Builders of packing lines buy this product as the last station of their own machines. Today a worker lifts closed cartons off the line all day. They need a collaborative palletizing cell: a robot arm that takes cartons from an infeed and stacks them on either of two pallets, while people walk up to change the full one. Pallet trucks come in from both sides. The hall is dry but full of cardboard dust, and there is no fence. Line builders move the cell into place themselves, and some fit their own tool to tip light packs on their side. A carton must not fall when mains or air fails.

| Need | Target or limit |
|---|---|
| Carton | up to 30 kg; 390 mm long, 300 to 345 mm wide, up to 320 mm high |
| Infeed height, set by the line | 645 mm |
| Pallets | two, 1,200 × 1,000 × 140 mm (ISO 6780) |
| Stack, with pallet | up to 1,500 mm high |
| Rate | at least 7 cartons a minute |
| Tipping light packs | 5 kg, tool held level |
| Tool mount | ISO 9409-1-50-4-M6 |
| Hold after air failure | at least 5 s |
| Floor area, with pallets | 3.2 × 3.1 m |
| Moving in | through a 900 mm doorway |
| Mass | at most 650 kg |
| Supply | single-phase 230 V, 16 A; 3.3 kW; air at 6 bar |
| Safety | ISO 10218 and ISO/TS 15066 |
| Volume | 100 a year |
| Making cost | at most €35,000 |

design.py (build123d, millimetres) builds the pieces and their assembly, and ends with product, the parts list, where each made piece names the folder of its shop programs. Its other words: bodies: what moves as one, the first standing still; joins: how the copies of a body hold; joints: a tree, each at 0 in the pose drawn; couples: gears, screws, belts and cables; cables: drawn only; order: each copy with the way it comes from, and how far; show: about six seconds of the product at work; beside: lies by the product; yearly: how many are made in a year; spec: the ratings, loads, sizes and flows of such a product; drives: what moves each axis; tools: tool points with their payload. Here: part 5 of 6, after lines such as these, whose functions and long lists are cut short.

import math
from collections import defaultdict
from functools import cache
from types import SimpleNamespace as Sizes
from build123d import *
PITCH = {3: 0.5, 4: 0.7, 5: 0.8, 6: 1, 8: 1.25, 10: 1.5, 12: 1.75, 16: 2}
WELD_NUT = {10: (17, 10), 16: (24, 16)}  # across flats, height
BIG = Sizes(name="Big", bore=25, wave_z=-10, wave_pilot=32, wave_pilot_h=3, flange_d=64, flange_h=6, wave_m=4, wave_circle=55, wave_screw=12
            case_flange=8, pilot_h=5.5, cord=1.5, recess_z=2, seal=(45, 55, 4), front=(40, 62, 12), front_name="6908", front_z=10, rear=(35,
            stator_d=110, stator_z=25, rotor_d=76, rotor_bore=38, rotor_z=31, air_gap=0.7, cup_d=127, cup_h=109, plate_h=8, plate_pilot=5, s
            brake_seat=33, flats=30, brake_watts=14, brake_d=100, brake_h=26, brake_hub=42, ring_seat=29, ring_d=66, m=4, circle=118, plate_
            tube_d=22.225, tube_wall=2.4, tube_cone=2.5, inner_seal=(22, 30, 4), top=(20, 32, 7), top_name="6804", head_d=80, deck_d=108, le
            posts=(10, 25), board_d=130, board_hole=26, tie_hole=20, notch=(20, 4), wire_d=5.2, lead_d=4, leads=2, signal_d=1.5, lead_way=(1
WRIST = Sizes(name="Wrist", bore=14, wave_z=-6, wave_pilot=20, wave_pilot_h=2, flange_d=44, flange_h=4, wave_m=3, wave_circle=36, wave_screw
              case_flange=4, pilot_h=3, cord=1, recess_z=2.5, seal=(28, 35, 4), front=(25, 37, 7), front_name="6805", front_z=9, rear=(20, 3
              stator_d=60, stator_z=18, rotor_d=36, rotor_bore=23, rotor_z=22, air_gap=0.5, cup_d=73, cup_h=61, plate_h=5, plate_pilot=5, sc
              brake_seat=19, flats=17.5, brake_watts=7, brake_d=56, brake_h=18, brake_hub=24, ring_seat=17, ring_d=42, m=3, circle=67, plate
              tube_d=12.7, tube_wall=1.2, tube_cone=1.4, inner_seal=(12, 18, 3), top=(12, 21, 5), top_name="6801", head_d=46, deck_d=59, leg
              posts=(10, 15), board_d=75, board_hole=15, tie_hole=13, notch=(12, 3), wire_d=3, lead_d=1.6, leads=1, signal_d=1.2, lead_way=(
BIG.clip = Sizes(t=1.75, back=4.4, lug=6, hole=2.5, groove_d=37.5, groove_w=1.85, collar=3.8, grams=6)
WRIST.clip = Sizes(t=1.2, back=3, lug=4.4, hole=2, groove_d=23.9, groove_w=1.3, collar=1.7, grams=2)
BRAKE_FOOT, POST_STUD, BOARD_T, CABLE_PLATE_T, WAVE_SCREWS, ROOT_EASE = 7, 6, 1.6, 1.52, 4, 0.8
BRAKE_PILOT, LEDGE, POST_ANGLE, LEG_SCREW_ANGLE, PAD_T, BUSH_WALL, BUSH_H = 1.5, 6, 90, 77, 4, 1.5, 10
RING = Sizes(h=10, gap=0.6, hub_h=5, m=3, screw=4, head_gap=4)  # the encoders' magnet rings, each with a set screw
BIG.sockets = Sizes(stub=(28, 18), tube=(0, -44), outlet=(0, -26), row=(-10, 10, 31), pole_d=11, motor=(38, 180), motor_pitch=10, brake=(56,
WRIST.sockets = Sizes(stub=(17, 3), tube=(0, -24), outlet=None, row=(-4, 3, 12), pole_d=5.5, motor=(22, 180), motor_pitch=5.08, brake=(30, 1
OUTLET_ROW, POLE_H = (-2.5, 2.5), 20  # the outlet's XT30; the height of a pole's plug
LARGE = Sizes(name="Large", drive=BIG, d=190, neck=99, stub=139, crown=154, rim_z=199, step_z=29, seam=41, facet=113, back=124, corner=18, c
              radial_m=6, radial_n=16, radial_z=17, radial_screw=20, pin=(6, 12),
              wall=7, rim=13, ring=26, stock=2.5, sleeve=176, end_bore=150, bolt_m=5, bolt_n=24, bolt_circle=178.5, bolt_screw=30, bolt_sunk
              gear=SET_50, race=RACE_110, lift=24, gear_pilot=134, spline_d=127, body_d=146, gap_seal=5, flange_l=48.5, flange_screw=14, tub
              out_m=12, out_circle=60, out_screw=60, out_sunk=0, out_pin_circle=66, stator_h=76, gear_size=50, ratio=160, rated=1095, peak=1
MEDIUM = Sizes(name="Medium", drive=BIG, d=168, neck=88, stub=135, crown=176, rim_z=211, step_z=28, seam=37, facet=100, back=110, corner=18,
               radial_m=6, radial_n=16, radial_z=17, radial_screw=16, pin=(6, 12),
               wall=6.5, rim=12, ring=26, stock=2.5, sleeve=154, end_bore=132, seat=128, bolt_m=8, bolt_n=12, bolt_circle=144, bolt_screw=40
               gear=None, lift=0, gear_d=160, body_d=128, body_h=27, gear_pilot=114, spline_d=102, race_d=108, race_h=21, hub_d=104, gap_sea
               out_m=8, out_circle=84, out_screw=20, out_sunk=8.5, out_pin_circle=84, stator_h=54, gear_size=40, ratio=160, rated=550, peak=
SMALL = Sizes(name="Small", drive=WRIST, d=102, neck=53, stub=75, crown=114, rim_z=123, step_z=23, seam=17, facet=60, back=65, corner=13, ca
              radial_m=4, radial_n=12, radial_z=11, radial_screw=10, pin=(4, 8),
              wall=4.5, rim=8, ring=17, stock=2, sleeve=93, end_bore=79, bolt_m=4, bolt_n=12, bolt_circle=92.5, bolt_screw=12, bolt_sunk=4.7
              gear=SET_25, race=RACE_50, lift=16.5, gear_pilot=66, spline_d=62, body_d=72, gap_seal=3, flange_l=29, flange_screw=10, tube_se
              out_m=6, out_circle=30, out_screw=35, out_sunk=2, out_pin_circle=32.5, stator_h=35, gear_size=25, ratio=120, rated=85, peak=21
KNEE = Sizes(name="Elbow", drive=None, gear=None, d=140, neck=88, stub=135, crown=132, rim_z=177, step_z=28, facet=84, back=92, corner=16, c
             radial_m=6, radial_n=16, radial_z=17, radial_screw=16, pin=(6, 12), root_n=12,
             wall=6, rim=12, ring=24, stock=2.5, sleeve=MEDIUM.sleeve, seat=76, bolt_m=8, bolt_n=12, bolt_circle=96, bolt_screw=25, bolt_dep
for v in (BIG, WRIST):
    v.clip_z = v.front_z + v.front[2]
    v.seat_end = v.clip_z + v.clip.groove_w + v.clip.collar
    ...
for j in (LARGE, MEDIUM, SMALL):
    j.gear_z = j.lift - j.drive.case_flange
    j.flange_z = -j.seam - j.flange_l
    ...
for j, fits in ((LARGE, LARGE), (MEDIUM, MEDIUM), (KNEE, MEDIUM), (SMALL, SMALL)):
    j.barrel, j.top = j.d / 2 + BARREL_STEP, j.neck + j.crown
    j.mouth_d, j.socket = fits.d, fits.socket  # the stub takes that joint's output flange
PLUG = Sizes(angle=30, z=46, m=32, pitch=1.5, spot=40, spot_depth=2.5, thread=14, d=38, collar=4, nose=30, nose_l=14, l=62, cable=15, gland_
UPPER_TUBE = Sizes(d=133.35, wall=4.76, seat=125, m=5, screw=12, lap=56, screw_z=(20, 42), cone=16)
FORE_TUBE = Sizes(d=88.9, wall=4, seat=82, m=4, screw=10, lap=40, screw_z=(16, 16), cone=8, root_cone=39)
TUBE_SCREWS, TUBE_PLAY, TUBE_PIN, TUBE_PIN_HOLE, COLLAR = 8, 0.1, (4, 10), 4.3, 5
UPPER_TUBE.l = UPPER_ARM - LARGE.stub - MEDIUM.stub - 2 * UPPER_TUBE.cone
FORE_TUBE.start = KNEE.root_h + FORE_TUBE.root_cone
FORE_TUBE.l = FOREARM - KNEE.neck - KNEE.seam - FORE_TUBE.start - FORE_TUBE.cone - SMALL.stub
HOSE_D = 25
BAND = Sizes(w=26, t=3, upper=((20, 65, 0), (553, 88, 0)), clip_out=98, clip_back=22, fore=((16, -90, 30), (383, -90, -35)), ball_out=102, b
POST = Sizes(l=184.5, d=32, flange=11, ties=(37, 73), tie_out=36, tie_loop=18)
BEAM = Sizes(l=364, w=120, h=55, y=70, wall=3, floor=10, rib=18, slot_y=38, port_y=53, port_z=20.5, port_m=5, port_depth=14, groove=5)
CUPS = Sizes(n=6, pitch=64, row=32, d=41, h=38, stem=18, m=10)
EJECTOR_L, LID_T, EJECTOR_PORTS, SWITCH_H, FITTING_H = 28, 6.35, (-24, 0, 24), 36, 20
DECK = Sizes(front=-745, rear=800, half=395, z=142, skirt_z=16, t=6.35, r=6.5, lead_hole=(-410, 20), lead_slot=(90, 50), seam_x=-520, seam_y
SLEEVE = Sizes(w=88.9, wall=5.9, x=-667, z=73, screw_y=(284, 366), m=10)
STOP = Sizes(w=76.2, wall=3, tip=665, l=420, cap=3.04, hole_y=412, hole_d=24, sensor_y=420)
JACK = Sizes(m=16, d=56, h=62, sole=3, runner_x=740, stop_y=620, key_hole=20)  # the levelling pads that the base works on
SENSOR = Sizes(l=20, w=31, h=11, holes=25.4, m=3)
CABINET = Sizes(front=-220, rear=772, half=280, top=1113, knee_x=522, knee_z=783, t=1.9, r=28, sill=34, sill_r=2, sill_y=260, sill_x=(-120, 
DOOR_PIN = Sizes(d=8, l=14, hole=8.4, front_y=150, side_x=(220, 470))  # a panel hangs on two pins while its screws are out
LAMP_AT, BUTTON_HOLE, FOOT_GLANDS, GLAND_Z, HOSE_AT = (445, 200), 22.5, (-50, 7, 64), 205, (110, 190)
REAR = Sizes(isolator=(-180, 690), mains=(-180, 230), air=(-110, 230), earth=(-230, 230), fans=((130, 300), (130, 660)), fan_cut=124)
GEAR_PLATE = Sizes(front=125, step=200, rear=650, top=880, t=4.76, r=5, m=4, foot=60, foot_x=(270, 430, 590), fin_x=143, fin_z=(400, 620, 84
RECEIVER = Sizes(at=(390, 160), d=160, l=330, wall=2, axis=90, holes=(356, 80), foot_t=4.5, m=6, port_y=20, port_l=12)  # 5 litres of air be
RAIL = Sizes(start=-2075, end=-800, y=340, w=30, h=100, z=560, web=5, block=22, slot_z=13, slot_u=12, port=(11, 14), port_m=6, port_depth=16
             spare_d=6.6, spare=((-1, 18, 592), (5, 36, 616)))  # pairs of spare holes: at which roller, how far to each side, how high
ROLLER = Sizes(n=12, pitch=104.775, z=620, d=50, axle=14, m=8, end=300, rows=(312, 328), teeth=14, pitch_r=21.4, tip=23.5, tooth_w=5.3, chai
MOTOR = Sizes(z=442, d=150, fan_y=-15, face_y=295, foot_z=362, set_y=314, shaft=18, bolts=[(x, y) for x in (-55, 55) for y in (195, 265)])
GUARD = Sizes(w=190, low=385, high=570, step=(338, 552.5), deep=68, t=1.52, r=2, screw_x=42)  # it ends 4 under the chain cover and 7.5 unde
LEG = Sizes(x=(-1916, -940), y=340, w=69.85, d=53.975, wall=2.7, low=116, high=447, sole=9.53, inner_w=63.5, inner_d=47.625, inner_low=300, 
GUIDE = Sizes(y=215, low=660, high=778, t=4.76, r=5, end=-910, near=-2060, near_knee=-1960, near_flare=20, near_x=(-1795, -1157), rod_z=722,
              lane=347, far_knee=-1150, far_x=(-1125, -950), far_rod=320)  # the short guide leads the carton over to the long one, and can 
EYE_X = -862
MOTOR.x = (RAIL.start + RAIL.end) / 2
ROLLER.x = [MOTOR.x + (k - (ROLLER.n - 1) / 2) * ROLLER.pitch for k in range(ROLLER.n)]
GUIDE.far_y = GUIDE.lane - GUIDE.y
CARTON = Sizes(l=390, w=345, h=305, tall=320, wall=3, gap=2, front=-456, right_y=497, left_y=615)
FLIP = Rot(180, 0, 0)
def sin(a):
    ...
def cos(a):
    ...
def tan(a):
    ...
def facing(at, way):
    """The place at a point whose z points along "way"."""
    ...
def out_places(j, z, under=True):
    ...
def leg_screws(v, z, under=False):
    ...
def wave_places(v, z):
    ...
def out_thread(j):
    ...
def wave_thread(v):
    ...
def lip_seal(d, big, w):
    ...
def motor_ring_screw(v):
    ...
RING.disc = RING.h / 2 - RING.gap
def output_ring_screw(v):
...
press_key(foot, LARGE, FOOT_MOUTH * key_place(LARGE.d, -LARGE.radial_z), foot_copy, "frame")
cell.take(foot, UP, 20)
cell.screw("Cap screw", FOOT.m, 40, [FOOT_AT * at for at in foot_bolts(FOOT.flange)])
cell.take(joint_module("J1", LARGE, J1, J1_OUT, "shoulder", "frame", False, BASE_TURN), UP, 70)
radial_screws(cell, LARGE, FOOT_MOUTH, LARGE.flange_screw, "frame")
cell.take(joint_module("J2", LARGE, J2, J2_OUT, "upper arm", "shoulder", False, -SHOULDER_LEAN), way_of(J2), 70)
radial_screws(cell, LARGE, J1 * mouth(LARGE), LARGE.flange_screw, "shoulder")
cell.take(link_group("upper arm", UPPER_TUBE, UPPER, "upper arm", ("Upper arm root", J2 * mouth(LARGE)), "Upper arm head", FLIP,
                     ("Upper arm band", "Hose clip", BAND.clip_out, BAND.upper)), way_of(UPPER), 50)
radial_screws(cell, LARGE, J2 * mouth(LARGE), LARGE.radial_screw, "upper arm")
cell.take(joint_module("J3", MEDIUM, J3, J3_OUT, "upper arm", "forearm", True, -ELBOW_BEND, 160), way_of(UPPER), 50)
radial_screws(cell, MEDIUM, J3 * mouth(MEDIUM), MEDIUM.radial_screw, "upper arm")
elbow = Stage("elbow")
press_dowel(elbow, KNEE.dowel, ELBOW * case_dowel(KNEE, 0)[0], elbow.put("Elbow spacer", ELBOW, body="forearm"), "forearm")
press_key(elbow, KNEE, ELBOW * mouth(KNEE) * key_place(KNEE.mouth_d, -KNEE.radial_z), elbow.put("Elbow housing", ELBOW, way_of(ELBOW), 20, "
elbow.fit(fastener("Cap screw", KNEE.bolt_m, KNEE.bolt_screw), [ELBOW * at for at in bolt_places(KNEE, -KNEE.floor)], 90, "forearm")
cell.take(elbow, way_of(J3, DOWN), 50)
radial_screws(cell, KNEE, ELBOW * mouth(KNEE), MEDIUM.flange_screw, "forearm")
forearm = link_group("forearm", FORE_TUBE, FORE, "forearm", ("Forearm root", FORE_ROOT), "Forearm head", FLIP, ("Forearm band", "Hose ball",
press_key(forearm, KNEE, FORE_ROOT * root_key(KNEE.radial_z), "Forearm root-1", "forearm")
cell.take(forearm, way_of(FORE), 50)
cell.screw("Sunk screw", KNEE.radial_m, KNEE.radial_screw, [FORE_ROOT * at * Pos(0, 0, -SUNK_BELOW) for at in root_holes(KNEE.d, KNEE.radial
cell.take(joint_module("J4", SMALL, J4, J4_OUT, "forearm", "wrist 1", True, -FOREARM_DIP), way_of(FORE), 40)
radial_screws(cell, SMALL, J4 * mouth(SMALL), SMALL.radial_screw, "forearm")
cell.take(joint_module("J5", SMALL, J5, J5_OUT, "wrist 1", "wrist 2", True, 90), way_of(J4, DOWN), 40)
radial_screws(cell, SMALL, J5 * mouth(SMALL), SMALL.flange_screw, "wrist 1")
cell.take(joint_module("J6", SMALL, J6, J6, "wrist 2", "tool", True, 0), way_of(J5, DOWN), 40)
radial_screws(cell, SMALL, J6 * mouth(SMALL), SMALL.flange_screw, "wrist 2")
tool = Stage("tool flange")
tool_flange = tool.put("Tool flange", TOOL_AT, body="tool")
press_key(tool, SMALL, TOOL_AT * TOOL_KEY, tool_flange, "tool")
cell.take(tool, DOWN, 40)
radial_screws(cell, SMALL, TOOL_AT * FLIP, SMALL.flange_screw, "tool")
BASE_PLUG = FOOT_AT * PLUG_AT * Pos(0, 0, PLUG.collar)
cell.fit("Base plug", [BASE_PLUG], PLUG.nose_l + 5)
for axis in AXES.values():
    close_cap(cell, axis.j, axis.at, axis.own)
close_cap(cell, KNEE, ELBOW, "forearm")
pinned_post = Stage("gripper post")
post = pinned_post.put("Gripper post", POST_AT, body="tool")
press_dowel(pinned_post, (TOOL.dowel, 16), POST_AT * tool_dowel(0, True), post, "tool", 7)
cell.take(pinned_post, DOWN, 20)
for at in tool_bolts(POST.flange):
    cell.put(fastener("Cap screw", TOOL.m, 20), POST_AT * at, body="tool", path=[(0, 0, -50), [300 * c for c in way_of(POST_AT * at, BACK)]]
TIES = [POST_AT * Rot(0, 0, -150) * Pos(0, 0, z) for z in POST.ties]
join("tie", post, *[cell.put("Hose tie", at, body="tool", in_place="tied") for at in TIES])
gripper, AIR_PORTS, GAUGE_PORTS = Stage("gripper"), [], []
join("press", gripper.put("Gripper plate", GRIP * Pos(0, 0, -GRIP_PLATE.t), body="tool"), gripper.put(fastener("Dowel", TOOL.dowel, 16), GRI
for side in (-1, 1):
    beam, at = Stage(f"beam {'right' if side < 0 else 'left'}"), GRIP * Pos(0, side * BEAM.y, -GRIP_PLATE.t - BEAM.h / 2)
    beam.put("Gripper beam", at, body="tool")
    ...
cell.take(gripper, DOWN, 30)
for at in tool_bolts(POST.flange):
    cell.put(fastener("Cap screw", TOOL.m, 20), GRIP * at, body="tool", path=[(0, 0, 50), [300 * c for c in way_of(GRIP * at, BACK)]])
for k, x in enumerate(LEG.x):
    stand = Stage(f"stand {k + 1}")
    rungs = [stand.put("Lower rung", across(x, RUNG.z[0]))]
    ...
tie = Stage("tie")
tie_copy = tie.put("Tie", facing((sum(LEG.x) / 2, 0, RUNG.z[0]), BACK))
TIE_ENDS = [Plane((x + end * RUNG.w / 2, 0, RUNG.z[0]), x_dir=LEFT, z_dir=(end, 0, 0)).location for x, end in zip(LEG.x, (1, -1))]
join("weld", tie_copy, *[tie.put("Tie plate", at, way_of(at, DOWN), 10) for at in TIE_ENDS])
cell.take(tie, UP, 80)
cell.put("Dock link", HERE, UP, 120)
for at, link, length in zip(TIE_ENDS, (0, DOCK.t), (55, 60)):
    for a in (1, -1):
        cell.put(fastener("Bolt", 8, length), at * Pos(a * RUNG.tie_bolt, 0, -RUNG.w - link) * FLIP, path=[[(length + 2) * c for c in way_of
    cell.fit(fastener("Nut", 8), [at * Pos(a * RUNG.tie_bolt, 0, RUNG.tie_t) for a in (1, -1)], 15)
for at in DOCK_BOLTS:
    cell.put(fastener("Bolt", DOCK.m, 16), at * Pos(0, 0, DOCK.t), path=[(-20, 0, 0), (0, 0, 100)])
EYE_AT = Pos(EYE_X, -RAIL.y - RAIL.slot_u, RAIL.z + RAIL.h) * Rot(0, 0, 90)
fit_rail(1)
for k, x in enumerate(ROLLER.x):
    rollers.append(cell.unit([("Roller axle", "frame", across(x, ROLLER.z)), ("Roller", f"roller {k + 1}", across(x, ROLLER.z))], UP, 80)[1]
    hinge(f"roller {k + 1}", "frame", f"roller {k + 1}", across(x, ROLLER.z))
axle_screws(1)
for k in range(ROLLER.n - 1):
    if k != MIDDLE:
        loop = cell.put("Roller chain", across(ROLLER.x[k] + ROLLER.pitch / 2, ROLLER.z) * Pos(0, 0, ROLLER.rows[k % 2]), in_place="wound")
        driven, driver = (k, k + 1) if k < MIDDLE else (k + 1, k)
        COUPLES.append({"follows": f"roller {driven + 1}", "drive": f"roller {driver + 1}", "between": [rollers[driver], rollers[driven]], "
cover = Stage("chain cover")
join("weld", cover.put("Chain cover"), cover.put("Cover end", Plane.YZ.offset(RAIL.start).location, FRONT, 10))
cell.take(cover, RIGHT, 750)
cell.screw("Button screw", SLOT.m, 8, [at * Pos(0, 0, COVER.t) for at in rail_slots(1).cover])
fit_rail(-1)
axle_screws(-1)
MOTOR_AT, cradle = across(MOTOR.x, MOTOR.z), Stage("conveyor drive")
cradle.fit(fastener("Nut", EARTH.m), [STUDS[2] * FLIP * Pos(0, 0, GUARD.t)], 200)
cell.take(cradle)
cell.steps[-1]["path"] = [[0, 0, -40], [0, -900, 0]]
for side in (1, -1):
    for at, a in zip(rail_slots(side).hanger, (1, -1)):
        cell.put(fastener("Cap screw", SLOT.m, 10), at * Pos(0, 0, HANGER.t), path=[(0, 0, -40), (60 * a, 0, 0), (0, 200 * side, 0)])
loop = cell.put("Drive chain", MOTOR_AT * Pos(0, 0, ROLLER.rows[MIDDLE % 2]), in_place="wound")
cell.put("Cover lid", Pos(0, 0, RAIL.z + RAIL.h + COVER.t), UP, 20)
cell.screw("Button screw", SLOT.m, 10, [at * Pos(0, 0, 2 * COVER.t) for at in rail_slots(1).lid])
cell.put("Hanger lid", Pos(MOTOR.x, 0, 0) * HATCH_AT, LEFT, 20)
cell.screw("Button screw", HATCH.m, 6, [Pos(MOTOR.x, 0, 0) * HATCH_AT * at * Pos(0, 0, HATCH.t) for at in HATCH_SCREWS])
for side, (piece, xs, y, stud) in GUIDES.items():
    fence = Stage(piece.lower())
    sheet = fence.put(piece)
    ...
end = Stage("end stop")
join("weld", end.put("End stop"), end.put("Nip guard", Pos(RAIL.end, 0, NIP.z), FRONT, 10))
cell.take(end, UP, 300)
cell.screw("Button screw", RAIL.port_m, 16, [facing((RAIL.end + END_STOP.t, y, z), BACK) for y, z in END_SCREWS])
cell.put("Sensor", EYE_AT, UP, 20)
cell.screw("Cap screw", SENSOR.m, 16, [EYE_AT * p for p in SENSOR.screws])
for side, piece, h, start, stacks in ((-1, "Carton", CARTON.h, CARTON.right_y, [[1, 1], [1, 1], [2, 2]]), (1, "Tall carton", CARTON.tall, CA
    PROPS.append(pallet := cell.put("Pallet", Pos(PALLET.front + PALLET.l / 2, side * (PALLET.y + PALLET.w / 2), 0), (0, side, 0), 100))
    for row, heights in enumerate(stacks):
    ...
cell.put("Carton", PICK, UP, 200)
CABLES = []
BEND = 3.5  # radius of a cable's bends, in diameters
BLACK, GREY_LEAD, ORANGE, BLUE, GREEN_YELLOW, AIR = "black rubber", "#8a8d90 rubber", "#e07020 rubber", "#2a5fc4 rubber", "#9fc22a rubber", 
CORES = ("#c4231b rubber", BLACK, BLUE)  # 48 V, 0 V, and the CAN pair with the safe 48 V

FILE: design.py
def rounded(d, corners):
    """Points and directions along straight runs between (body, point) corners, with a bend at each."""
    points = [Vector(p) for _, p in corners]
    ways = [(b - a).normalized() for a, b in zip(points, points[1:])]
    stops = [(corners[0][0], points[0], ways[0])]
    for (body, _), p, before, after in zip(corners[1:], points[1:], ways, ways[1:]):
        half = before.get_angle(after) / 2
        if half < 0.5:
            stops.append((body, p, after))
            continue
        reach, crown = BEND * d * tan(half), p + (after - before).normalized() * BEND * d * (1 / cos(half) - 1)
        stops += [(body, p - before * reach, before), *[(body, crown, before + after)] * (half > 25), (body, p + after * reach, after)]
    stops.append((corners[-1][0], points[-1], ways[-1]))
    return [stop for stop, following in zip(stops, [*stops[1:], None]) if not following or (following[1] - stop[1]).length > 0.3 * d]


def cable(d, finish, stops):
    CABLES.append({"d": d, "finish": finish, "through": [[body, [round(c, 2) for c in p], [round(c, 4) for c in way.normalized()]] for body, p, way in stops]})


def lead(d, finish, *corners):
    """A cable that stays on the frame."""
    cable(d, finish, rounded(d, [("frame", p) for p in corners]))


def local(body, at, *points):
    return [(body, point(at, p)) for p in points]


def through_tube(axis, d, k, far_x):
    """From the board's socket over the cable plate, down the wire tube and out of the flange, where the wire's offset lies along far_x."""
    j, v, s = axis.j, axis.j.drive, axis.j.drive.sockets
    x, top, out = (k - 1) * (d + 0.3), v.tie_z + BEND * d + 4, Vector(point(axis.at, (0, 0, j.flange_z + 8)))
    (u, y), row = (s.outlet, OUTLET_ROW) if d < v.wire_d and k < 2 else (s.tube, s.row)  # the wrist's thin pair leaves by the fused outlet
    return [*local(axis.own, axis.on, (u + row[k], y, v.board_z + BOARD_T), (u + row[k], y, top), (x, 0, top), (x, 0, v.board_z)), (axis.far, out + Vector(far_x) * x)]


def through_stub(axis, d, k):
    """From the board's socket through the notch, past the brake and into the stub."""
    j, v, s = axis.j, axis.j.drive, axis.j.drive.sockets
    y, top, clear, pin = (k - 1) * (d + 0.3), v.board_z + POLE_H + BEND * d, v.cup_d / 2 + d / 2 + 0.6, (s.stub[0], s.stub[1] + s.row[k])
    return local(axis.own, axis.on, (*pin, v.board_z + BOARD_T), (*pin, top), (clear, y, top), (clear, y, j.neck - j.lift))


def row_way(at):
    return Vector(way_of(at, LEFT))


def harness(d, route):
    for k, finish in enumerate(CORES):
        cable(d, finish, rounded(d, route(k, (k - 1) * (d + 0.3))))


def terminal(name, x):
    """On the terminal strip of a boxed unit, at this x of the cell."""
    w, h, deep, middle, z, side = BOXED[name]
    return (x, point(GEAR[name], (0, 0, deep + EAR_T + 7))[1], z - h / 2 + 10)


def clamp(name, x, y, end):
    """On top of (+1) or under (-1) a device on the top-hat rails."""
    _, h, _, rail, _ = RAILED[name]
    return (x, y, GEAR_PLATE.rail_z[rail] + end * h / 2)


def back_of(at, deep, x=0, y=0, run=0):
    return point(at, (x, y, -deep - run))


def steps(start, *moves):
    """Corners from a start, each given by the one coordinate that changes: ("x", 100)."""
    corners = [tuple(start)]
    for axis, value in moves:
        corners.append(tuple(value if name == axis else c for name, c in zip("xyz", corners[-1])))
    return corners


# ---------------------------------------------------------------- from the cabinet's gear through the gland, in one sheath, to the base plug
FEEDS = [terminal("Bus fuse", 240), terminal("Servo supply", 318), terminal("Robot controller", 290)]
IN_SHEATH, SHEATH_DEEP = [(-2.8, -1.6), (0, 3.2), (2.8, -1.6)], 50
for k, (finish, (a, b)) in enumerate(zip(CORES, IN_SHEATH)):
    end = back_of(ARM_GLAND, SHEATH_DEEP, a, b)
    lead(BIG.wire_d, finish, *steps(FEEDS[k], ("y", 165 + 8 * k), ("x", 200 + 8 * k), ("z", 820)), (*end[:2], 960), end)
outward, plug_end = Vector(way_of(BASE_PLUG)), Vector(point(BASE_PLUG, (0, 0, PLUG.l)))
turn_r = plug_end.Z + PLUG.arch - CABINET.top - DEVICES["Arm gland"][0][-1][1]
crest = Vector(point(ARM_GLAND, (-turn_r, 0, plug_end.Z + PLUG.arch - CABINET.top)))
cable(PLUG.cable, BLACK, [("frame", p, Vector(way)) for p, way in (
    (plug_end, outward), ((plug_end + crest) / 2, outward + Vector(UP) * 0.8), (crest, outward), (crest + (outward * sin(45) - Vector(UP) * (1 - cos(45))) * turn_r, outward + Vector(DOWN)),
    (crest + (outward + Vector(DOWN)) * turn_r, DOWN), (Vector(back_of(ARM_GLAND, SHEATH_DEEP)), DOWN))])

# ---------------------------------------------------------------- inside the arm: three finished leads from the base socket to J1, and on from board to board
A1, A2, A3, A4, A5, A6 = AXES.values()
harness(BIG.wire_d, lambda k, o: [*local("frame", FOOT_AT * PLUG_AT, (0, o, -PLUG.thread), (0, o, PLUG.spot_depth - LARGE.d / 2)), *through_tube(A1, BIG.wire_d, k, row_way(PLUG_AT))[::-1]])
harness(BIG.wire_d, lambda k, o: through_stub(A1, BIG.wire_d, k) + through_tube(A2, BIG.wire_d, k, row_way(J1))[::-1])
harness(BIG.wire_d, lambda k, o: [*through_stub(A2, BIG.wire_d, k), *local("upper arm", J2, (LARGE.stub + 60, o, LARGE.neck)),
                                  *local("upper arm", J3, (MEDIUM.stub + 60, o, MEDIUM.neck)), *through_stub(A3, BIG.wire_d, k)[::-1]])
harness(WRIST.wire_d, lambda k, o: [*through_tube(A3, WRIST.wire_d, k, row_way(ELBOW)), *local("forearm", ELBOW, (0, o, KNEE.neck), (0, o, -KNEE.seam)),
                                    *local("forearm", J4, (SMALL.stub + 60, o, SMALL.neck)), *through_stub(A4, WRIST.wire_d, k)[::-1]])
harness(WRIST.wire_d, lambda k, o: through_tube(A4, WRIST.wire_d, k, row_way(J5)) + through_stub(A5, WRIST.wire_d, k)[::-1])
harness(WRIST.wire_d, lambda k, o: through_tube(A5, WRIST.wire_d, k, row_way(J6)) + through_stub(A6, WRIST.wire_d, k)[::-1])


def end_the_bus(axis, pitch=2, loop=4):
    """A plug with 120 ohm in a sleeved loop, across the CAN pair of the last board's free socket."""
    v = axis.j.drive
    x, y, z = v.sockets.tube[0] + v.sockets.row[2] - pitch / 2, v.sockets.tube[1], v.board_z + BOARD_T
    stops = [(-pitch / 2, 0, UP), (-loop, 3 * loop, UP), (0, 4 * loop, BACK), (loop, 3 * loop, DOWN), (pitch / 2, 0, DOWN)]
    cable(v.signal_d, BLUE, [(axis.own, point(axis.on, (x + u, y, z + h)), Vector(way_of(axis.at, way))) for u, h, way in stops])


end_the_bus(A6)


def up_the_bulge(axis, d, finish, socket, start, clear, high, pin=0, offset=(0, 0)):
    """From a radius and height on the drive, round the boards, to a pin of the socket; offset: its place in a bundle, across and down."""
    v, (r, angle), y, z = axis.j.drive, socket, offset[0], start[1] - offset[1]
    out, top = max(clear + BEND * d, r + 2 * BEND * d) + offset[1], v.board_z + BEND * d + high
    cable(d, finish, rounded(d, local(axis.own, axis.on * Rot(0, 0, angle), (start[0], y, z), (out, y, z), (out, pin, top), (r, pin, top), (r, pin, v.board_z + BOARD_T))))


for axis in AXES.values():  # three phases, each with as many leads as it has contacts, two brake wires and the encoders' ribbon
    v, s = axis.j.drive, axis.j.drive.sockets
    for k in (-1, 0, 1):
        for layer in range(v.leads):
            pin = (k * v.leads + layer - (v.leads - 1) / 2) * s.motor_pitch
            up_the_bulge(axis, v.lead_d, ORANGE, s.motor, (v.stator_d / 2, axis.j.lead_z), v.cup_d / 2 + 2 * v.lead_d, s.high, pin, (k * v.lead_pitch, layer * v.lead_pitch))
    for k, finish in zip((-1, 1), CORES):
        up_the_bulge(axis, v.signal_d, finish, s.brake, (v.brake_d / 2, v.brake_z + BRAKE_FOOT + 5), v.cup_d / 2, 8, k, (k, 0))
    up_the_bulge(axis, v.signal_d, GREY_LEAD, s.encoder, (v.head_d / 2, v.head_z + 0.4), v.board_d / 2 - 1, 6)

# ---------------------------------------------------------------- inside the cabinet
INLET, SWITCH = on_rear(*REAR.mains), on_rear(*REAR.isolator)
lead(6, BLACK, *steps(back_of(INLET, 36, 0, 4), ("x", 700), ("z", REAR.isolator[1] - 5)), back_of(SWITCH, 36, 0, -5))
LUGS = [[point(at, (0, side * EARTH.lug, EARTH.lug_z)) for side in (1, -1)] for at in STUDS]
lead(4, GREEN_YELLOW, *steps(back_of(INLET, 36, 0, -5), ("x", 712), ("y", REAR.earth[0]), ("z", 290), ("x", LUGS[3][1][0])), LUGS[3][1])
lead(4, GREEN_YELLOW, *steps(LUGS[3][0], ("z", 185), ("y", LUGS[0][1][1]), ("x", EARTH.at[0])), LUGS[0][1])
lead(6, BLACK, *steps(back_of(SWITCH, 36, 0, 5), ("x", 596), ("z", 840), ("y", -40)), clamp("Breaker", 596, -40, 1))
lead(6, BLACK, *steps(clamp("Breaker", 582, -40, -1), ("z", 688), ("x", 518)), clamp("Contactor", 518, -40, -1))
lead(6, BLACK, *steps(clamp("Contactor", 502, -40, 1), ("z", 830), ("x", 450)), clamp("Contactor", 450, -40, 1))
lead(6, BLACK, *steps(clamp("Contactor", 450, -40, -1), ("z", 660), ("x", 680), ("y", 165), ("z", FEEDS[1][2]), ("x", 570)), terminal("Servo supply", 570))
lead(BIG.wire_d, CORES[0], *steps(terminal("Servo supply", 310), ("y", 145), ("z", FEEDS[0][2]), ("x", 262)), terminal("Bus fuse", 262))
lead(5, BLACK, *steps(clamp("Contactor", 430, -40, -1), ("z", 670), ("y", -200), ("z", 265), ("x", 540)), terminal("Conveyor inverter", 540))
lead(4, BLACK, clamp("Breaker", 596, -54, -1), clamp("Logic supply", 596, -54, 1))
# 24 V goes to the fuse block and 0 V to the terminal block; the fused branches go on to the terminals and the fan
for finish, block, y, x, fan_x in ((CORES[0], "Fuse block", -56, 306, 290), (CORES[1], "Terminal block", -32, 466, 452)):
    lead(3, finish, *steps(clamp("Logic supply", 580, y, -1), ("z", 472), ("x", x)), clamp(block, x, y, -1))
    lead(2, finish, *steps(back_of(on_rear(*REAR.fans[0]), 60, -58, y), ("x", 665), ("y", y), ("z", 450), ("x", fan_x)), clamp(block, fan_x, y, -1))
lead(6, GREY_LEAD, *steps(clamp("Fuse block", 298, -38, 1), ("z", 640), ("x", 350)), clamp("Terminal block", 350, -38, 1))
lead(5, GREY_LEAD, *steps(terminal("Robot controller", 358), ("y", 165), ("z", 942), ("y", -150), ("z", 275)), terminal("Air unit", 358))  # suction, blow-off and their common
lead(8, GREY_LEAD, *steps(clamp("Terminal block", 335, -28, 1), ("z", 920), ("y", 185), ("z", 625)), terminal("Robot controller", 335))
lead(4, GREY_LEAD, clamp("Terminal block", 370, -28, 1), clamp("Safety relay", 370, -28, -1))
for x, y, z, coil in ((376, -62, 830, 428), (364, -68, 850, 522)):
    lead(4, BLUE, *steps(clamp("Safety relay", x, y, 1), ("z", z), ("x", coil)), clamp("Contactor", coil, y, 1))

for x, y, z, aux in ((364, -56, 828, 421), (376, -72, 862, 528)):  # both mirror contacts lie in the reset loop, so that a welded contactor bars the next start
    lead(3, GREY_LEAD, *steps(clamp("Safety relay", x, y, 1), ("z", z), ("x", aux)), clamp("Contactor", aux, y, 1))
for at, x, y, z in ((STOP_AT, 376, -30, 960), (RESET_AT, 364, -45, 900)):
    lead(4, GREY_LEAD, back_of(at, 36), *steps(back_of(at, 36, run=30), ("x", 520), ("z", z), ("x", x), ("y", y)), clamp("Safety relay", x, y, 1))
lead(5, GREY_LEAD, back_of(PANEL_AT, 36), *steps(back_of(PANEL_AT, 36, run=25), ("x", 545), ("y", 200), ("z", 625)), terminal("Robot controller", 545))
lead(4, GREY_LEAD, *steps(back_of(LAMPS[0], 20), ("z", 625)), terminal("Robot controller", LAMP_AT[0]))
lead(4, GREY_LEAD, *steps(back_of(LAMPS[1], 20), ("z", 1020), ("x", 480), ("y", 200), ("z", 625)), terminal("Robot controller", 480))
lead(5, CORES[0], *steps(terminal("Bus fuse", 231), ("y", 70), ("z", 280), ("x", 345)), terminal("Brake resistor", 345))  # the chopper lies on the arm's side of the fuse
lead(5, BLACK, *steps(terminal("Servo supply", 480), ("y", 150), ("z", 365), ("y", 70), ("z", 280)), terminal("Brake resistor", 480))
# The safe 48 V: from the brake supply through a pole of each contactor to the controller's strip, where it joins the CAN pair; nothing bridges them
lead(4, BLACK, *steps(clamp("Logic supply", 568, -54, 1), ("z", 645), ("x", 528)), clamp("Brake supply", 528, -54, 1))
lead(3, CORES[0], clamp("Brake supply", 502, -60, 1), clamp("Contactor", 502, -60, -1))
lead(3, CORES[0], *steps(clamp("Contactor", 494, -54, 1), ("z", 818), ("x", 457)), clamp("Contactor", 457, -54, 1))
lead(3, CORES[0], *steps(clamp("Contactor", 457, -70, -1), ("z", 675), ("x", 665), ("y", 185), ("z", 625), ("x", 595)), terminal("Robot controller", 595))
lead(3, BLACK, *steps(clamp("Brake supply", 515, -45, -1), ("z", 460), ("x", 690), ("y", 145), ("z", 380), ("x", 545), ("z", FEEDS[1][2])), terminal("Servo supply", 545))
# The returns of 48 V and 24 V meet at the terminal block's earth terminal, so that the controller and the joints share the CAN pair's reference
lead(BIG.wire_d, CORES[1], *steps(clamp("Terminal block", 424, -22, -1), ("z", 440), ("x", 672), ("y", 180), ("z", 360), ("x", 510), ("z", FEEDS[1][2])), terminal("Servo supply", 510))
lead(4, GREY_LEAD, back_of(RELEASE_AT, 36), *steps(back_of(RELEASE_AT, 36, run=30), ("z", 700), ("x", 580), ("z", 625)), terminal("Robot controller", 580))  # two channels, to safety inputs
lead(4, GREY_LEAD, *steps(clamp("Terminal block", 438, -28, -1), ("z", 430), ("x", 585), ("z", 405)))
AIR_IN, AIR_OUT = [point(RECEIVER_AT * at, (0, 0, RECEIVER.port_l - 6)) for at in RECEIVER.ports]
lead(6, BLUE, *steps(back_of(on_rear(*REAR.air), 16), ("x", 728)), (728, *AIR_IN[1:]), AIR_IN)
lead(6, BLUE, *steps(AIR_OUT, ("x", 680), ("y", -125), ("x", 380), ("z", 275)), terminal("Air unit", 380))
lead(4, BLACK, *steps(point(RECEIVER_AT * RECEIVER.switch, (0, 0, SWITCH_H)), ("z", 625)), terminal("Robot controller", RECEIVER.at[0]))
TUBES, SWITCH_LEADS = [(-4, -4), (4, -4), (-4, 4), (4, 4)], [(0, -8), (0, 8)]  # where the four air tubes and the vacuum switches' leads lie in the hose
for k, (a, b) in enumerate(TUBES):
    start = terminal("Air unit", 280 + 12 * k)
    lead(6, AIR, *steps(start, ("y", -135), ("z", 985 + 10 * k), ("y", HOSE_AT[1] + b), ("x", HOSE_AT[0] + a)), back_of(HOSE_GLAND, 12, a, b))
for k, (a, b) in enumerate(SWITCH_LEADS):
    lead(3, BLACK, *steps(terminal("Robot controller", 304 + 10 * k), ("y", HOSE_AT[1] + b), ("z", 1060), ("x", HOSE_AT[0] + a)), back_of(HOSE_GLAND, 12, a, b))

# ---------------------------------------------------------------- through the front glands and the deck, to conveyor and sensors
SLOT_X, SLOT_Y = DECK.lead_hole


def out_front(y, slot_y, low):
    return [(-300, y, GLAND_Z), (SLOT_X + 8, slot_y, GLAND_Z - 35), (SLOT_X - 8, slot_y, low)]


TERMINAL_BOX = (MOTOR.x - MOTOR.d / 2 + 3, 110, MOTOR.z - 35)
lead(10, BLACK, *steps(terminal("Conveyor inverter", 580), ("y", -235), ("x", -120)), (-120, FOOT_GLANDS[0], GLAND_Z), *out_front(FOOT_GLANDS[0], SLOT_Y - 18, 5), (-780, 100, 5), (-860, 100, 5), (-885, 100, 162),
     (-980, 100, 162), (-1080, 0, 162), (-1240, 0, 162), (TERMINAL_BOX[0] + 60, TERMINAL_BOX[1], 250), (*TERMINAL_BOX[:2], 290), TERMINAL_BOX)
y = FOOT_GLANDS[1] - 2.3
lead(5, BLACK, *steps(clamp("Terminal block", 335, -28, -1), ("z", 470), ("x", 215), ("y", -120), ("x", -175), ("y", y), ("z", GLAND_Z)), *out_front(y, SLOT_Y - 3, 3), (-790, SLOT_Y - 3, 3),
     (-790, -280, 3), (LEG.x[1] + LEG.w / 2 + 5, -300, 110), (LEG.x[1] + LEG.w / 2 + 5, -300, 500), (EYE_X, -400, 530), (EYE_X, -400, RAIL.z + RAIL.h + SENSOR.h / 2), point(EYE_AT, SENSOR.lead))
y = FOOT_GLANDS[1] + 2.7  # the conveyor's earth wire
lead(4, GREEN_YELLOW, *steps(LUGS[0][0], ("z", 360), ("y", -110), ("x", -165), ("y", y), ("z", GLAND_Z)), *out_front(y, SLOT_Y + 3, 3), (-780, 112, 3), (-860, 112, 3), (-885, 112, 160),
     (-985, 112, 160), (-1085, 12, 160), (-1240, 12, 160), *steps((LUGS[1][0][0], 150, 280), ("z", LUGS[1][0][2])), LUGS[1][0])
lead(4, GREEN_YELLOW, *steps(LUGS[1][1], ("y", MOTOR.face_y - 2)), *steps(LUGS[2][0], ("y", LUGS[2][0][1] - 9))[::-1])
for side, sensor in zip((1, -1), SENSORS):
    y, x = FOOT_GLANDS[2] + 2.2 * side, SLEEVE.x + stop_float
    lead(4, BLACK, *steps(clamp("Terminal block", 347 + 4 * side, -28, -1), ("z", 450 + 5 * side), ("x", 240 + 5 * side), ("y", -140 + 5 * side), ("x", -180 + 5 * side), ("y", y), ("z", GLAND_Z)),
         *out_front(y, SLOT_Y + 20 + 3 * side, SLEEVE.z), (-560, 4 * side, SLEEVE.z),
         *steps((x, 4 * side, SLEEVE.z), ("y", side * STOP.hole_y), ("x", x - STOP.w / 2 - 14)), (x - STOP.w / 2 - 14, side * STOP.sensor_y, sensor.position.Z + SENSOR.h / 2), point(sensor, SENSOR.lead))


# ---------------------------------------------------------------- the hose along the arm, and the tubes that leave it
def held(body, at, along=0):
    return body, point(at, (0, 0, along)), way_of(at)


def flowing(stops):
    """Where a point has no direction, it takes that of its neighbours."""
    points = [Vector(stop[1]) for stop in stops]
    return [(stop[0], p, Vector(stop[2]) if len(stop) > 2 else (p - points[k - 1]).normalized() + (points[k + 1] - p).normalized()) for k, (stop, p) in enumerate(zip(stops, points))]


CLIPS, BALLS = PLACES["Hose clip"], PLACES["Hose ball"]
HOSE_END = TIES[1] * Pos(POST.tie_out - 3, 0, 0) * Rot(0, -4, 0) * Pos(0, 0, 10)
cable(HOSE_D, BLACK, flowing([
    held("frame", HOSE_GLAND, -12), held("frame", HOSE_GLAND, 24), ("frame", (93, 208, 1200), (-0.5, 0.46, 0.74)), ("shoulder", (47, 259, 1234)), ("shoulder", (-46, 429, 1208)), ("shoulder", (-82, 533, 1263)),
    ("upper arm", (-32, 579, 1340)), ("upper arm", (46, 546, 1386)), ("upper arm", (92, 438, 1395)), ("upper arm", (60, 290, 1433)), held("upper arm", CLIPS[0], -16), held("upper arm", CLIPS[0], 16),
    held("upper arm", CLIPS[1], -16), held("upper arm", CLIPS[1], 16), ("upper arm", (-80, 294, 2206)), ("upper arm", (-106, 436, 2308)), ("upper arm", (-224, 453, 2367)),
    ("upper arm", (-313, 330, 2368)), ("forearm", (-335, 130, 2285)), held("forearm", BALLS[0], -20), held("forearm", BALLS[0], 20), ("forearm", (-545, -135, 2065)),
    ("forearm", BALLS[1].position, way_of(BALLS[1], (0.2, 0, 1))), ("forearm", (-780, -25, 1972)), ("wrist 1", (-880, 70, 2010)), ("wrist 1", (-1000, 115, 1982)), ("wrist 2", (-1092, 115, 1830)),
    ("wrist 2", (-1048, 55, 1710)), held("tool", TIES[0] * Pos(POST.tie_out + 3, 0, 0) * Rot(0, -18, 0)), held("tool", HOSE_END)]))
for k, (port, (a, b)) in enumerate(zip(AIR_PORTS + GAUGE_PORTS, TUBES + SWITCH_LEADS)):
    d, high = (6, FITTING_H - 6) if k < len(TUBES) else (3, SWITCH_H)
    start, end = point(HOSE_END, (a, b, 0)), point(port, (0, 0, high))
    cable(d, AIR if d > 3 else BLACK, rounded(d, [("tool", p) for p in (start, point(HOSE_END, (a, b, 24 + b)), point(port, (0, 0, high + BEND * d + 10)), end)]))

# ================================================================ pieces
SILVER, RED, GREY, WHITE, DARK = "#dcdcd8 paint", "#d8352f plastic", "#c3c5c6 paint", "#e6e6e6 paint", "#4c4d50 paint"
ALUMINIUM, STEEL, SHEET, STAINLESS, PROFILE = "aluminium 6061-T6", "mild steel S235", "steel DC01", "stainless steel 304", "aluminium 6063-T6"


def made(material, finish, *names):
    PIECES.update({name: {"folder": name.lower().replace(" ", "_"), "material": material, "finish": finish} for name in names})


def bought(name, what, finish, grams, threads=(), **more):
    PIECES[name] = {"bought": what, "finish": finish, "grams": grams, **({"threads": list(threads)} if threads else {}), **more}


def thread(m, at, depth, male=False, pitch=None):
    return {"male": male, "d": m, "pitch": pitch or PITCH[m], "from": point(at), "to": point(at, (0, 0, -depth))}


# grams of reducer case or circular spline, flexspline, wave generator, stator, rotor, brake and brake disc
for j, grams in ((LARGE, (1700, 750, 1000, 2200, 1430, 850, 130)), (MEDIUM, (2950, 1450, 600, 1550, 940, 850, 130)), (SMALL, (190, 110, 160, 350, 115, 210, 30))):
    v, n = j.drive, j.name
    made("aluminium A356", SILVER, f"{n} housing")
    made("PC-ABS", RED, f"{n} cap")
    made(ALUMINIUM, "aluminium", f"{n} drive case")
    made("aluminium 7075-T6", "aluminium", f"{n} output flange")
    made(STAINLESS, "stainless steel", f"{n} wire tube")
    made("rubber NBR", "black rubber", f"{n} cap gasket")
    reducer = f"strain wave reducer size {j.gear_size}, {j.ratio}:1, hollow, " + ("as a component set" if j.gear else "with crossed roller bearing")
    if j.gear:
        made("aluminium 7075-T6", "aluminium", f"{n} bell", f"{n} bearing band")
        made("structural steel S355", "zinc steel", f"{n} bearing clamp")
        for ring, share in (("outer", 0.6), ("inner", 0.4)):
            bought(f"Bearing {j.race.name} {ring}", "crossed roller bearing {}, sealed, {}x{}x{}".format(j.race.name, *j.race.size), "steel", round(share * j.race.grams))
    bought(f"{n} O-ring", f"O-ring {j.gear_pilot}x{v.cord}", "black rubber", round(j.gear_pilot * v.cord ** 2 / 320, 1), material="rubber NBR")
    bought(f"{n} reducer", reducer, "steel", grams[0])
    bought(f"{n} flexspline", reducer, "steel", grams[1], [thread(j.out_m, at, out_thread(j)) for at in out_places(j, j.hub_z)])
    bought(f"{n} wave generator", reducer, "steel", grams[2], [thread(v.wave_m, at, wave_thread(v)) for at in wave_places(v, v.wave_z)])
    motor = f"frameless brushless motor {v.stator_d} x {j.stator_h}, 48 V {j.watts} W, {j.motor_nm} Nm"
    bought(f"{n} stator", motor, "copper", grams[3])
    bought(f"{n} rotor", motor, "blackened steel", grams[4])
    brake = f"spring-applied brake {j.brake_nm} Nm, 48 V {v.brake_watts} W, with release screws"
    bought(f"{n} brake", brake, "blackened steel", grams[5], [thread(v.m, at, BRAKE_FOOT) for at in leg_screws(v, BRAKE_FOOT)])
    bought(f"{n} brake disc", brake, "steel", grams[6])
    bought(f"{n} gap seal", f"rotary lip seal {j.body_d}x{j.body_d + 2 * j.gap_seal}x{j.gap_seal}", "black rubber", j.body_d // 12, material="rubber NBR")
for v, grams in ((BIG, (70, 30, 20)), (WRIST, (24, 10, 7))):
    n = v.name
    made("alloy steel 42CrMo4", "steel", f"{n} motor shaft")
    made(ALUMINIUM, "aluminium", f"{n} bearing plate", f"{n} board carrier")
    made("aluminium 5052-H32", "aluminium", f"{n} cable plate")
    made("FR4", "green", f"{n} drive board")
    bought(f"{n} motor encoder ring", f"magnet ring {v.ring_d} on hub, motor side", "blackened steel", grams[0], [thread(RING.m, motor_ring_screw(v), RING.screw)])
    bought(f"{n} output encoder ring", f"absolute magnet ring on hub, bore {v.top[0]}, output side", "blackened steel", grams[1], [thread(RING.m, output_ring_screw(v), RING.screw)])
    bought(f"{n} read head", f"dual encoder read head {v.board_d}, 5 V, 20 bit", "#1d3f73 plastic", grams[2])
    for name, size in (("shaft seal", v.seal), ("inner seal", v.inner_seal)):
        bought(f"{n} {name}", "rotary lip seal {}x{}x{}".format(*size), "black rubber", size[0] // 10, material="rubber NBR")
    bought(f"{n} retaining ring", f"retaining ring DIN 471 {v.front[0]} x {v.clip.t}", "blackened steel", v.clip.grams, material="spring steel", flexible=True)
    bought(f"{n} thermal pad", "thermal gap pad {} x {} x {}, 8 W/mK, self-adhesive".format(*v.pad, PAD_T), "#8fa3b5 rubber", round(math.prod(v.pad) * PAD_T / 300), material="silicone")
    bought(f"{n} grommet", f"grommet for a hole of {v.tie_hole}", "black rubber", v.tie_hole // 10, material="rubber EPDM")
    bought(f"{n} tube bush", f"push-on end bush for a tube of {v.top[0]}", "black plastic", v.top[0] / 25, material="PA6")
    bought(f"{n} lead bush", f"open insulating bush, {v.lead_way[0]:.1f} wide", "white rubber", 0.3, material="silicone")
    for h in v.posts:
        bought(f"Standoff M{v.m}x{h}", f"male-female standoff M{v.m} x {h}", "brass", round(h * v.m / 14), [thread(v.m, HERE, POST_STUD, True), thread(v.m, Pos(0, 0, h), POST_STUD + 1.5)])
    for number, (d, big, w) in ((v.front_name, v.front), (v.rear_name, v.rear), (v.top_name, v.top)):
        for ring, share in (("outer", 0.65), ("inner", 0.35)):
            bought(f"Bearing {number} {ring}", f"ball bearing {number}-2RS, {d}x{big}x{w}", "steel", round(share * 0.0042 * (big ** 2 - d ** 2) * w))
bought("Pull dowel {}x{}".format(*TUBE_PIN), "dowel pin DIN 7979 {} x {}, with M{} for pulling".format(*TUBE_PIN, PULL_THREAD), "blackened steel", 1)
connector = "keyed hybrid connector, two poles of 80 A at 60 V and four signal poles, IP67"
nose = Pos(0, 0, PLUG.nose_l)
bought("Base socket", f"panel socket M{PLUG.m}x{PLUG.pitch} of a {connector}", "nickel", 90,
       [thread(PLUG.m, HERE, PLUG.thread, True, PLUG.pitch), thread(PLUG.nose, Pos(0, 0, PLUG.collar) * nose, PLUG.nose_l, True, PLUG.pitch)], material="zinc")
bought("Base plug", f"cable plug of a {connector}", "nickel", 150, [thread(PLUG.nose, nose, PLUG.nose_l - 1, pitch=PLUG.pitch)], material="zinc")
made(ALUMINIUM, "aluminium", "Foot", "Upper arm root", "Upper arm head", "Upper arm tube", "Elbow spacer", "Forearm root", "Forearm head", "Forearm tube", "Tool flange",
     "Gripper post", "Gripper plate", "Motor bar", "Guide bracket")

bought("Rating plate", "blank rating plate, self-adhesive", "#b4b4a8 paint", 2, material="aluminium 1050-H14")
made("aluminium A356", SILVER, "Elbow housing")
made("PC-ABS", RED, "Elbow cap")
made("rubber NBR", "black rubber", "Elbow cap gasket")
for band, tube, out, grams in (("Upper arm band", UPPER_TUBE, BAND.clip_out - BAND.clip_back, 190), ("Forearm band", FORE_TUBE, BAND.ball_out - BAND.ball_back, 160)):
    bought(band, f"band clip for {tube.d} tube, with M6 stud", "stainless steel", grams, [thread(BAND.m, facing((out + BAND.stud, 0, 0), BACK), BAND.stud, True)])
bought("Hose clip", "hose holder 25 with M6 brass insert", "black plastic", 35, [thread(BAND.m, holder_back(BAND.clip_back), BAND.stud + 0.5)])
bought("Hose ball", "ball hose holder 25 with M6 brass insert", "black plastic", 130, [thread(BAND.m, holder_back(BAND.ball_back), BAND.stud + 0.5)])

made(PROFILE, "aluminium", "Gripper beam", "Conveyor rail")
made(ALUMINIUM, "#1f3b3c paint", "Beam lid")
made("rubber NBR", "black rubber", "Beam gasket")
bought("Ejector head", "two-cartridge vacuum ejector with non-return valves, 6 bar, for a 120 beam", "#2f7079 paint", 420, [thread(10, at, 9, pitch=1) for at in ejector_ports()])
bought("Air fitting", "push-in fitting M10x1 for 6 tube", "brass", 12, [thread(10, HERE, 7, True, 1)])
bought("Vacuum switch", "vacuum switch M10x1, 24 V", "brass", 60, [thread(10, HERE, 7, True, 1)])
bought("Cup stem", "suction cup holder M10 with sealing ring and flow restrictor", "black paint", 14, [thread(CUPS.m, Pos(0, 0, BEAM.floor + 1), BEAM.floor + 1, True)], material=ALUMINIUM)
bought("Suction cup", "bellows suction cup 40", "#0c6b58 rubber", 14, material="TPU")
bought("Hose tie", "cable tie 7.6 wide", "black plastic", 4, flexible=True)
for m in (3, 5):
    bought(f"Slot nut M{m}", f"slot nut M{m} for slot 6", "zinc steel", 4, [thread(m, Pos(0, 0, -0.4), 5)])

made(STEEL, WHITE, "Deck", "Runner", "Cross tube", "Stop sleeve", "Bed plate", "Caster pad", "Pallet stop left", "Pallet stop right", "Stop cap", "Stop block", "Runner block",
     "Column", "Column foot", "Column top", "Column rib", "Column fin")
made(SHEET, GREY, "Cabinet wrap", "Cabinet side right", "Cabinet side left", "Front frame", "Side frame", "Front door", "Side door")
made(STEEL, "zinc steel", "Gear plate")
bought("Caster", "swivel caster 80, 250 kg", "zinc steel", 900)
bought("Caster wheel", "swivel caster 80, 250 kg", "black plastic", 180)
pad = f"levelling pad M{JACK.m} x {JACK.h}, base {JACK.d}, with locking patch and bonded non-slip sole"
bought("Levelling pad", pad, "blackened steel", 210, [thread(JACK.m, Pos(0, 0, JACK.h), JACK.h - JACK.sole - 14, True)])
bought("Pad sole", pad, "black rubber", 9, material="rubber NBR")
for m, (_, h) in WELD_NUT.items():
    bought(f"Weld nut M{m}", f"hexagon weld nut M{m}", WHITE, round(m ** 3 / 110), [thread(m, Pos(0, 0, h), h)], material=STEEL)
for name, t in (("Stop grommet", STOP.wall), ("Sleeve grommet", SLEEVE.wall)):
    bought(name, f"grommet for a hole of {STOP.hole_d}, wall {round(t)}", "black rubber", 3, material="rubber EPDM")
bought("Slot edging", "oval grommet {} x {}".format(*DECK.lead_slot), "black rubber", 6, material="rubber EPDM")
bought("Sensor", "photo-electric sensor, 24 V", "black plastic", 25)
bought("Lamp base", "dome signal lamp 54, 24 V 2 W", "black plastic", 40, [thread(22, HERE, 20, True, 1)])
bought("Lamp dome", "dome signal lamp 54, 24 V 2 W", "white plastic", 25)
bought("Stop button", "emergency stop button 22, two channels", "red plastic", 70, [thread(22, HERE, 36, True, 1)])
bought("Reset button", "reset push button 22, 24 V", "blue plastic", 40, [thread(22, HERE, 36, True, 1)])
bought("Release button", "shrouded push button 22, two channels, closed while held, 24 V", "yellow plastic", 40, [thread(22, HERE, 36, True, 1)])
bought("Isolator", "main switch 230 V 25 A, two poles", "red plastic", 120, [thread(22, HERE, 36, True, 1)])
bought("Mains inlet", "locking mains inlet 230 V 20 A, three poles", "blue plastic", 50, [thread(22, HERE, 36, True, 1)])
bought("Air inlet", "bulkhead air coupling M16 for 6 tube", "brass", 35, [thread(16, HERE, 16, True, 1.5)])
bought("Cable gland", "cable gland M16", "black plastic", 10, [thread(16, HERE, 10, True, 1.5)])
bought("Arm gland", "cable gland M25", "black plastic", 20, [thread(25, HERE, 10, True, 1.5)])
bought("Hose gland", "conduit gland M32 for 25 hose", "black plastic", 30, [thread(32, HERE, 12, True, 1.5)])
for d, pitch in ((16, 1.5), (22, 1), (25, 1.5), (32, 1.5)):
    bought(f"Lock nut M{d}", f"lock nut M{d}x{pitch}", "black plastic", d // 5, [thread(d, Pos(0, 0, 5), 5, pitch=pitch)])
bought("Touch panel", "touch panel 10 inch, 24 V 12 W", "#2b2d30 plastic", 1100, material="ABS")
bought("Filter fan", "filter fan 148, 24 V 6 W", "#c9cbc8 plastic", 500, material="ABS")
bought("Outlet filter", "outlet filter 148", "#c9cbc8 plastic", 150, material="ABS")
bought("Door handle", "recessed snap-in pull with finger hole", "#d5d5d2 plastic", 50, material="PA6")
bought("Door pin", f"weld pin {DOOR_PIN.d} x {DOOR_PIN.l}, for capacitor discharge", GREY, 5, material=STEEL)
bought("Earth stud", "earth stud M5 with serrated lock washer, two ring lugs and nut", "brass", 14, [thread(EARTH.m, HERE, EARTH.thread, True)], material="brass")
bought("Air receiver", "air receiver 5 l, 10 bar, with inlet check valve, safety valve, drain and pressure switch 24 V", "stainless steel", 3600, material=STAINLESS)
bought("Top-hat rail", "top-hat rail TH35 x 380", "zinc steel", 135)
for name, what, finish, grams in (("Robot controller", "robot controller with safety I/O, safety-rated joint limits and CAN, 24 V 60 W", "#3a3d42 paint", 7000), ("Servo supply", "power supply 230 V to 48 V, 3000 W, with current limit and fan", "aluminium", 4200),
                                  ("Brake resistor", "braking resistor 0.8 ohm 400 W with chopper, 54 V 70 A", "aluminium", 900), ("Conveyor inverter", "inverter 230 V 0.4 kW", "#33363a plastic", 1100),
                                  ("Air unit", "filter regulator with two solenoid valves, suction normally open and blow-off normally closed, 24 V 4 W", "aluminium", 1200),
                                  ("Fuse block", "six fuse terminals for 24 V: one of 4 A, one of 2 A, four of 1 A", "#8e9194 plastic", 110), ("Bus fuse", "fuse 63 A, 80 V, in its holder", "black plastic", 60),
                                  ("Breaker", "circuit breaker C16, two poles, 230 V", "white plastic", 250),
                                  ("Contactor", "contactor 25 A, four poles with mirror contact, 24 V coil", "#8e9194 plastic", 400),
                                  ("Safety relay", "safety relay, two channels, 24 V, with contacts delayed by 0.5 s", "yellow plastic", 200),
                                  ("Brake supply", "power supply 230 V to 48 V, 120 W, limited to 2.5 A", "aluminium", 600),
                                  ("Logic supply", "power supply 230 V to 24 V, 240 W", "aluminium", 700), ("Terminal block", "row of 24 rail terminals; one, for 10 mm2, earths the 0 V terminals on the rail", "#8e9194 plastic", 250)):
    bought(name, what, finish, grams)

made(STEEL, DARK, "Outer leg", "Inner leg", "Leg sole", "Leg head", "Upper rung", "Lower rung", "Tie", "Tie plate", "Leg sleeve", "Rung sleeve", "Motor seat", "Chain guard", "Dock link")
made(STEEL, "#c0c3bd paint", "Motor hanger", "Drive hanger", "Hanger lid", "Chain cover", "Cover end", "Cover lid")
made(STAINLESS, "stainless steel", "Long guide", "Short guide", "End stop", "Nip guard")
for name, length in (("Guide stud", GUIDE.rod), ("Long guide stud", GUIDE.far_rod)):
    bought(name, f"flanged weld stud M{GUIDE.m} x {length}, A2-80", "stainless steel", round(0.88 * length, -1), [thread(GUIDE.m, Pos(0, 0, length), length - 6, True)], material=STAINLESS)
bought("Levelling foot", "levelling foot M16 x 160, base 92", "zinc steel", 520, [thread(16, Pos(0, 0, 160), 114, True)])
roller = "conveyor roller 50 x 680 with ball bearings and double sprocket 06B-14"
bought("Roller", roller, "zinc steel", 1500)
bought("Roller axle", roller, "steel", 800, [thread(ROLLER.m, at, 18) for at in (Pos(0, 0, RAIL.y), Pos(0, 0, -RAIL.y) * FLIP)])
bought("Roller chain", "roller chain 06B, 36 links", "blackened steel", 140)
bought("Drive chain", "roller chain 06B, 64 links", "blackened steel", 250)
bought("Motor sprocket", "sprocket 06B-14, bore 18 with keyway", "blackened steel", 120, [thread(5, SPROCKET_SCREW, 7)])
bought("Gearmotor", "geared motor 230 V 400 W, 12:1", "#2a2a2c paint", 11500, [thread(6, Pos(x, 0, MOTOR.face_y), 12) for x in (-GUARD.screw_x, GUARD.screw_x)], material="aluminium A380")
bought("Gearmotor shaft", "geared motor 230 V 400 W, 12:1", "steel", 190)
bought("Pallet", "plastic pallet 1200 x 1000", "#4360b4 plastic", 9000, prop=True, material="HDPE")
for name, h in (("Carton", CARTON.h), ("Tall carton", CARTON.tall)):
    bought(name, f"carton {CARTON.l} x {CARTON.w} x {h}", "#ad8a55 paint", 550, prop=True, material="card")

if __name__ == "__main__":
    assembly = Compound(children=[
        *copies("Deck", make_deck()),  # Deck
        *copies("Stop sleeve", make_stop_sleeve()),  # Stop sleeve
        *copies("Runner", make_runner()),  # Runner
        *copies("Runner block", make_runner_block()),  # Runner block
        *copies("Cross tube", make_cross_tube()),  # Cross tube
        *copies("Bed plate", make_bed_plate()),  # Bed plate
        *copies("Caster pad", make_caster_pad()),  # Caster pad
        *copies("Caster", make_caster()),  # Caster
        *copies("Caster wheel", make_caster_wheel()),  # Caster wheel
        *copies("Levelling pad", make_levelling_pad()),  # Levelling pad
        *copies("Pad sole", make_pad_sole()),  # Pad sole
        *copies("Sleeve grommet", grommet(STOP.hole_d, SLEEVE.wall)),  # Sleeve grommet
        *copies("Slot edging", make_slot_edging()),  # Slot edging
        *copies("Pallet stop left", make_pallet_stop_left()),  # Pallet stop left
        *copies("Stop cap", make_stop_cap()),  # Stop cap
        *copies("Stop block", make_stop_block()),  # Stop block
        *copies("Stop grommet", grommet(STOP.hole_d, STOP.wall)),  # Stop grommet
        *copies("Sensor", make_sensor()),  # Sensor
        *copies("Pallet stop right", make_pallet_stop_right()),  # Pallet stop right
        *copies("Column foot", make_column_foot()),  # Column foot
        *copies("Column", make_column()),  # Column
        *copies("Column fin", make_column_fin()),  # Column fin
        *copies("Column rib", make_column_rib()),  # Column rib
        *copies("Column top", make_column_top()),  # Column top
        *copies("Gear plate", make_gear_plate()),  # Gear plate
        *copies("Robot controller", boxed_unit(BOXED["Robot controller"])),  # Robot controller
        *copies("Servo supply", boxed_unit(BOXED["Servo supply"])),  # Servo supply
        *copies("Brake resistor", boxed_unit(BOXED["Brake resistor"])),  # Brake resistor
        *copies("Conveyor inverter", boxed_unit(BOXED["Conveyor inverter"])),  # Conveyor inverter
        *copies("Air unit", boxed_unit(BOXED["Air unit"])),  # Air unit
        *copies("Bus fuse", boxed_unit(BOXED["Bus fuse"])),  # Bus fuse
        *copies("Top-hat rail", make_top_hat_rail()),  # Top-hat rail
        *copies("Breaker", railed_unit(RAILED["Breaker"])),  # Breaker
        *copies("Contactor", railed_unit(RAILED["Contactor"])),  # Contactor
        *copies("Safety relay", railed_unit(RAILED["Safety relay"])),  # Safety relay
        *copies("Logic supply", railed_unit(RAILED["Logic supply"])),  # Logic supply
        *copies("Brake supply", railed_unit(RAILED["Brake supply"])),  # Brake supply
        *copies("Terminal block", railed_unit(RAILED["Terminal block"])),  # Terminal block
        *copies("Fuse block", railed_unit(RAILED["Fuse block"])),  # Fuse block
        *copies("Air receiver", make_air_receiver()),  # Air receiver
        *copies("Earth stud", make_earth_stud()),  # Earth stud
        *copies("Cabinet wrap", make_cabinet_wrap()),  # Cabinet wrap
        *copies("Front frame", make_front_frame()),  # Front frame
        *copies("Cabinet side right", make_cabinet_side_right()),  # Cabinet side right
        *copies("Side frame", make_side_frame()),  # Side frame
        *copies("Cabinet side left", make_cabinet_side_left()),  # Cabinet side left
        *copies("Lamp base", panel_device(*DEVICES["Lamp base"])),  # Lamp base
        *copies("Lamp dome", make_lamp_dome()),  # Lamp dome
        *copies("Stop button", panel_device(*DEVICES["Stop button"])),  # Stop button
        *copies("Reset button", panel_device(*DEVICES["Reset button"])),  # Reset button
        *copies("Release button", panel_device(*DEVICES["Release button"])),  # Release button
        *copies("Isolator", panel_device(*DEVICES["Isolator"])),  # Isolator
        *copies("Mains inlet", panel_device(*DEVICES["Mains inlet"])),  # Mains inlet
        *copies("Air inlet", panel_device(*DEVICES["Air inlet"])),  # Air inlet
        *copies("Hose gland", panel_device(*DEVICES["Hose gland"])),  # Hose gland
        *copies("Arm gland", panel_device(*DEVICES["Arm gland"])),  # Arm gland
        *copies("Cable gland", panel_device(*DEVICES["Cable gland"])),  # Cable gland
        *copies("Touch panel", make_touch_panel()),  # Touch panel
        *copies("Filter fan", vent(60)),  # Filter fan
        *copies("Outlet filter", vent(24)),  # Outlet filter
        *copies("Front door", make_front_door()),  # Front door
        *copies("Door pin", make_door_pin()),  # Door pin
        *copies("Door handle", make_door_handle()),  # Door handle
        *copies("Side door", make_side_door()),  # Side door
        *copies("Foot", make_foot()),  # Foot
        *copies("Base socket", make_base_socket()),  # Base socket
        *copies("Base plug", make_base_plug()),  # Base plug
        *copies("Rating plate", make_rating_plate()),  # Rating plate
        *copies("Large drive case", make_large_drive_case()),  # Large drive case
        *copies("Big shaft seal", lip_seal(*BIG.seal)),  # Big shaft seal
        *copies("Big inner seal", lip_seal(*BIG.inner_seal)),  # Big inner seal
        *copies("Big lead bush", lead_bush(BIG)),  # Big lead bush
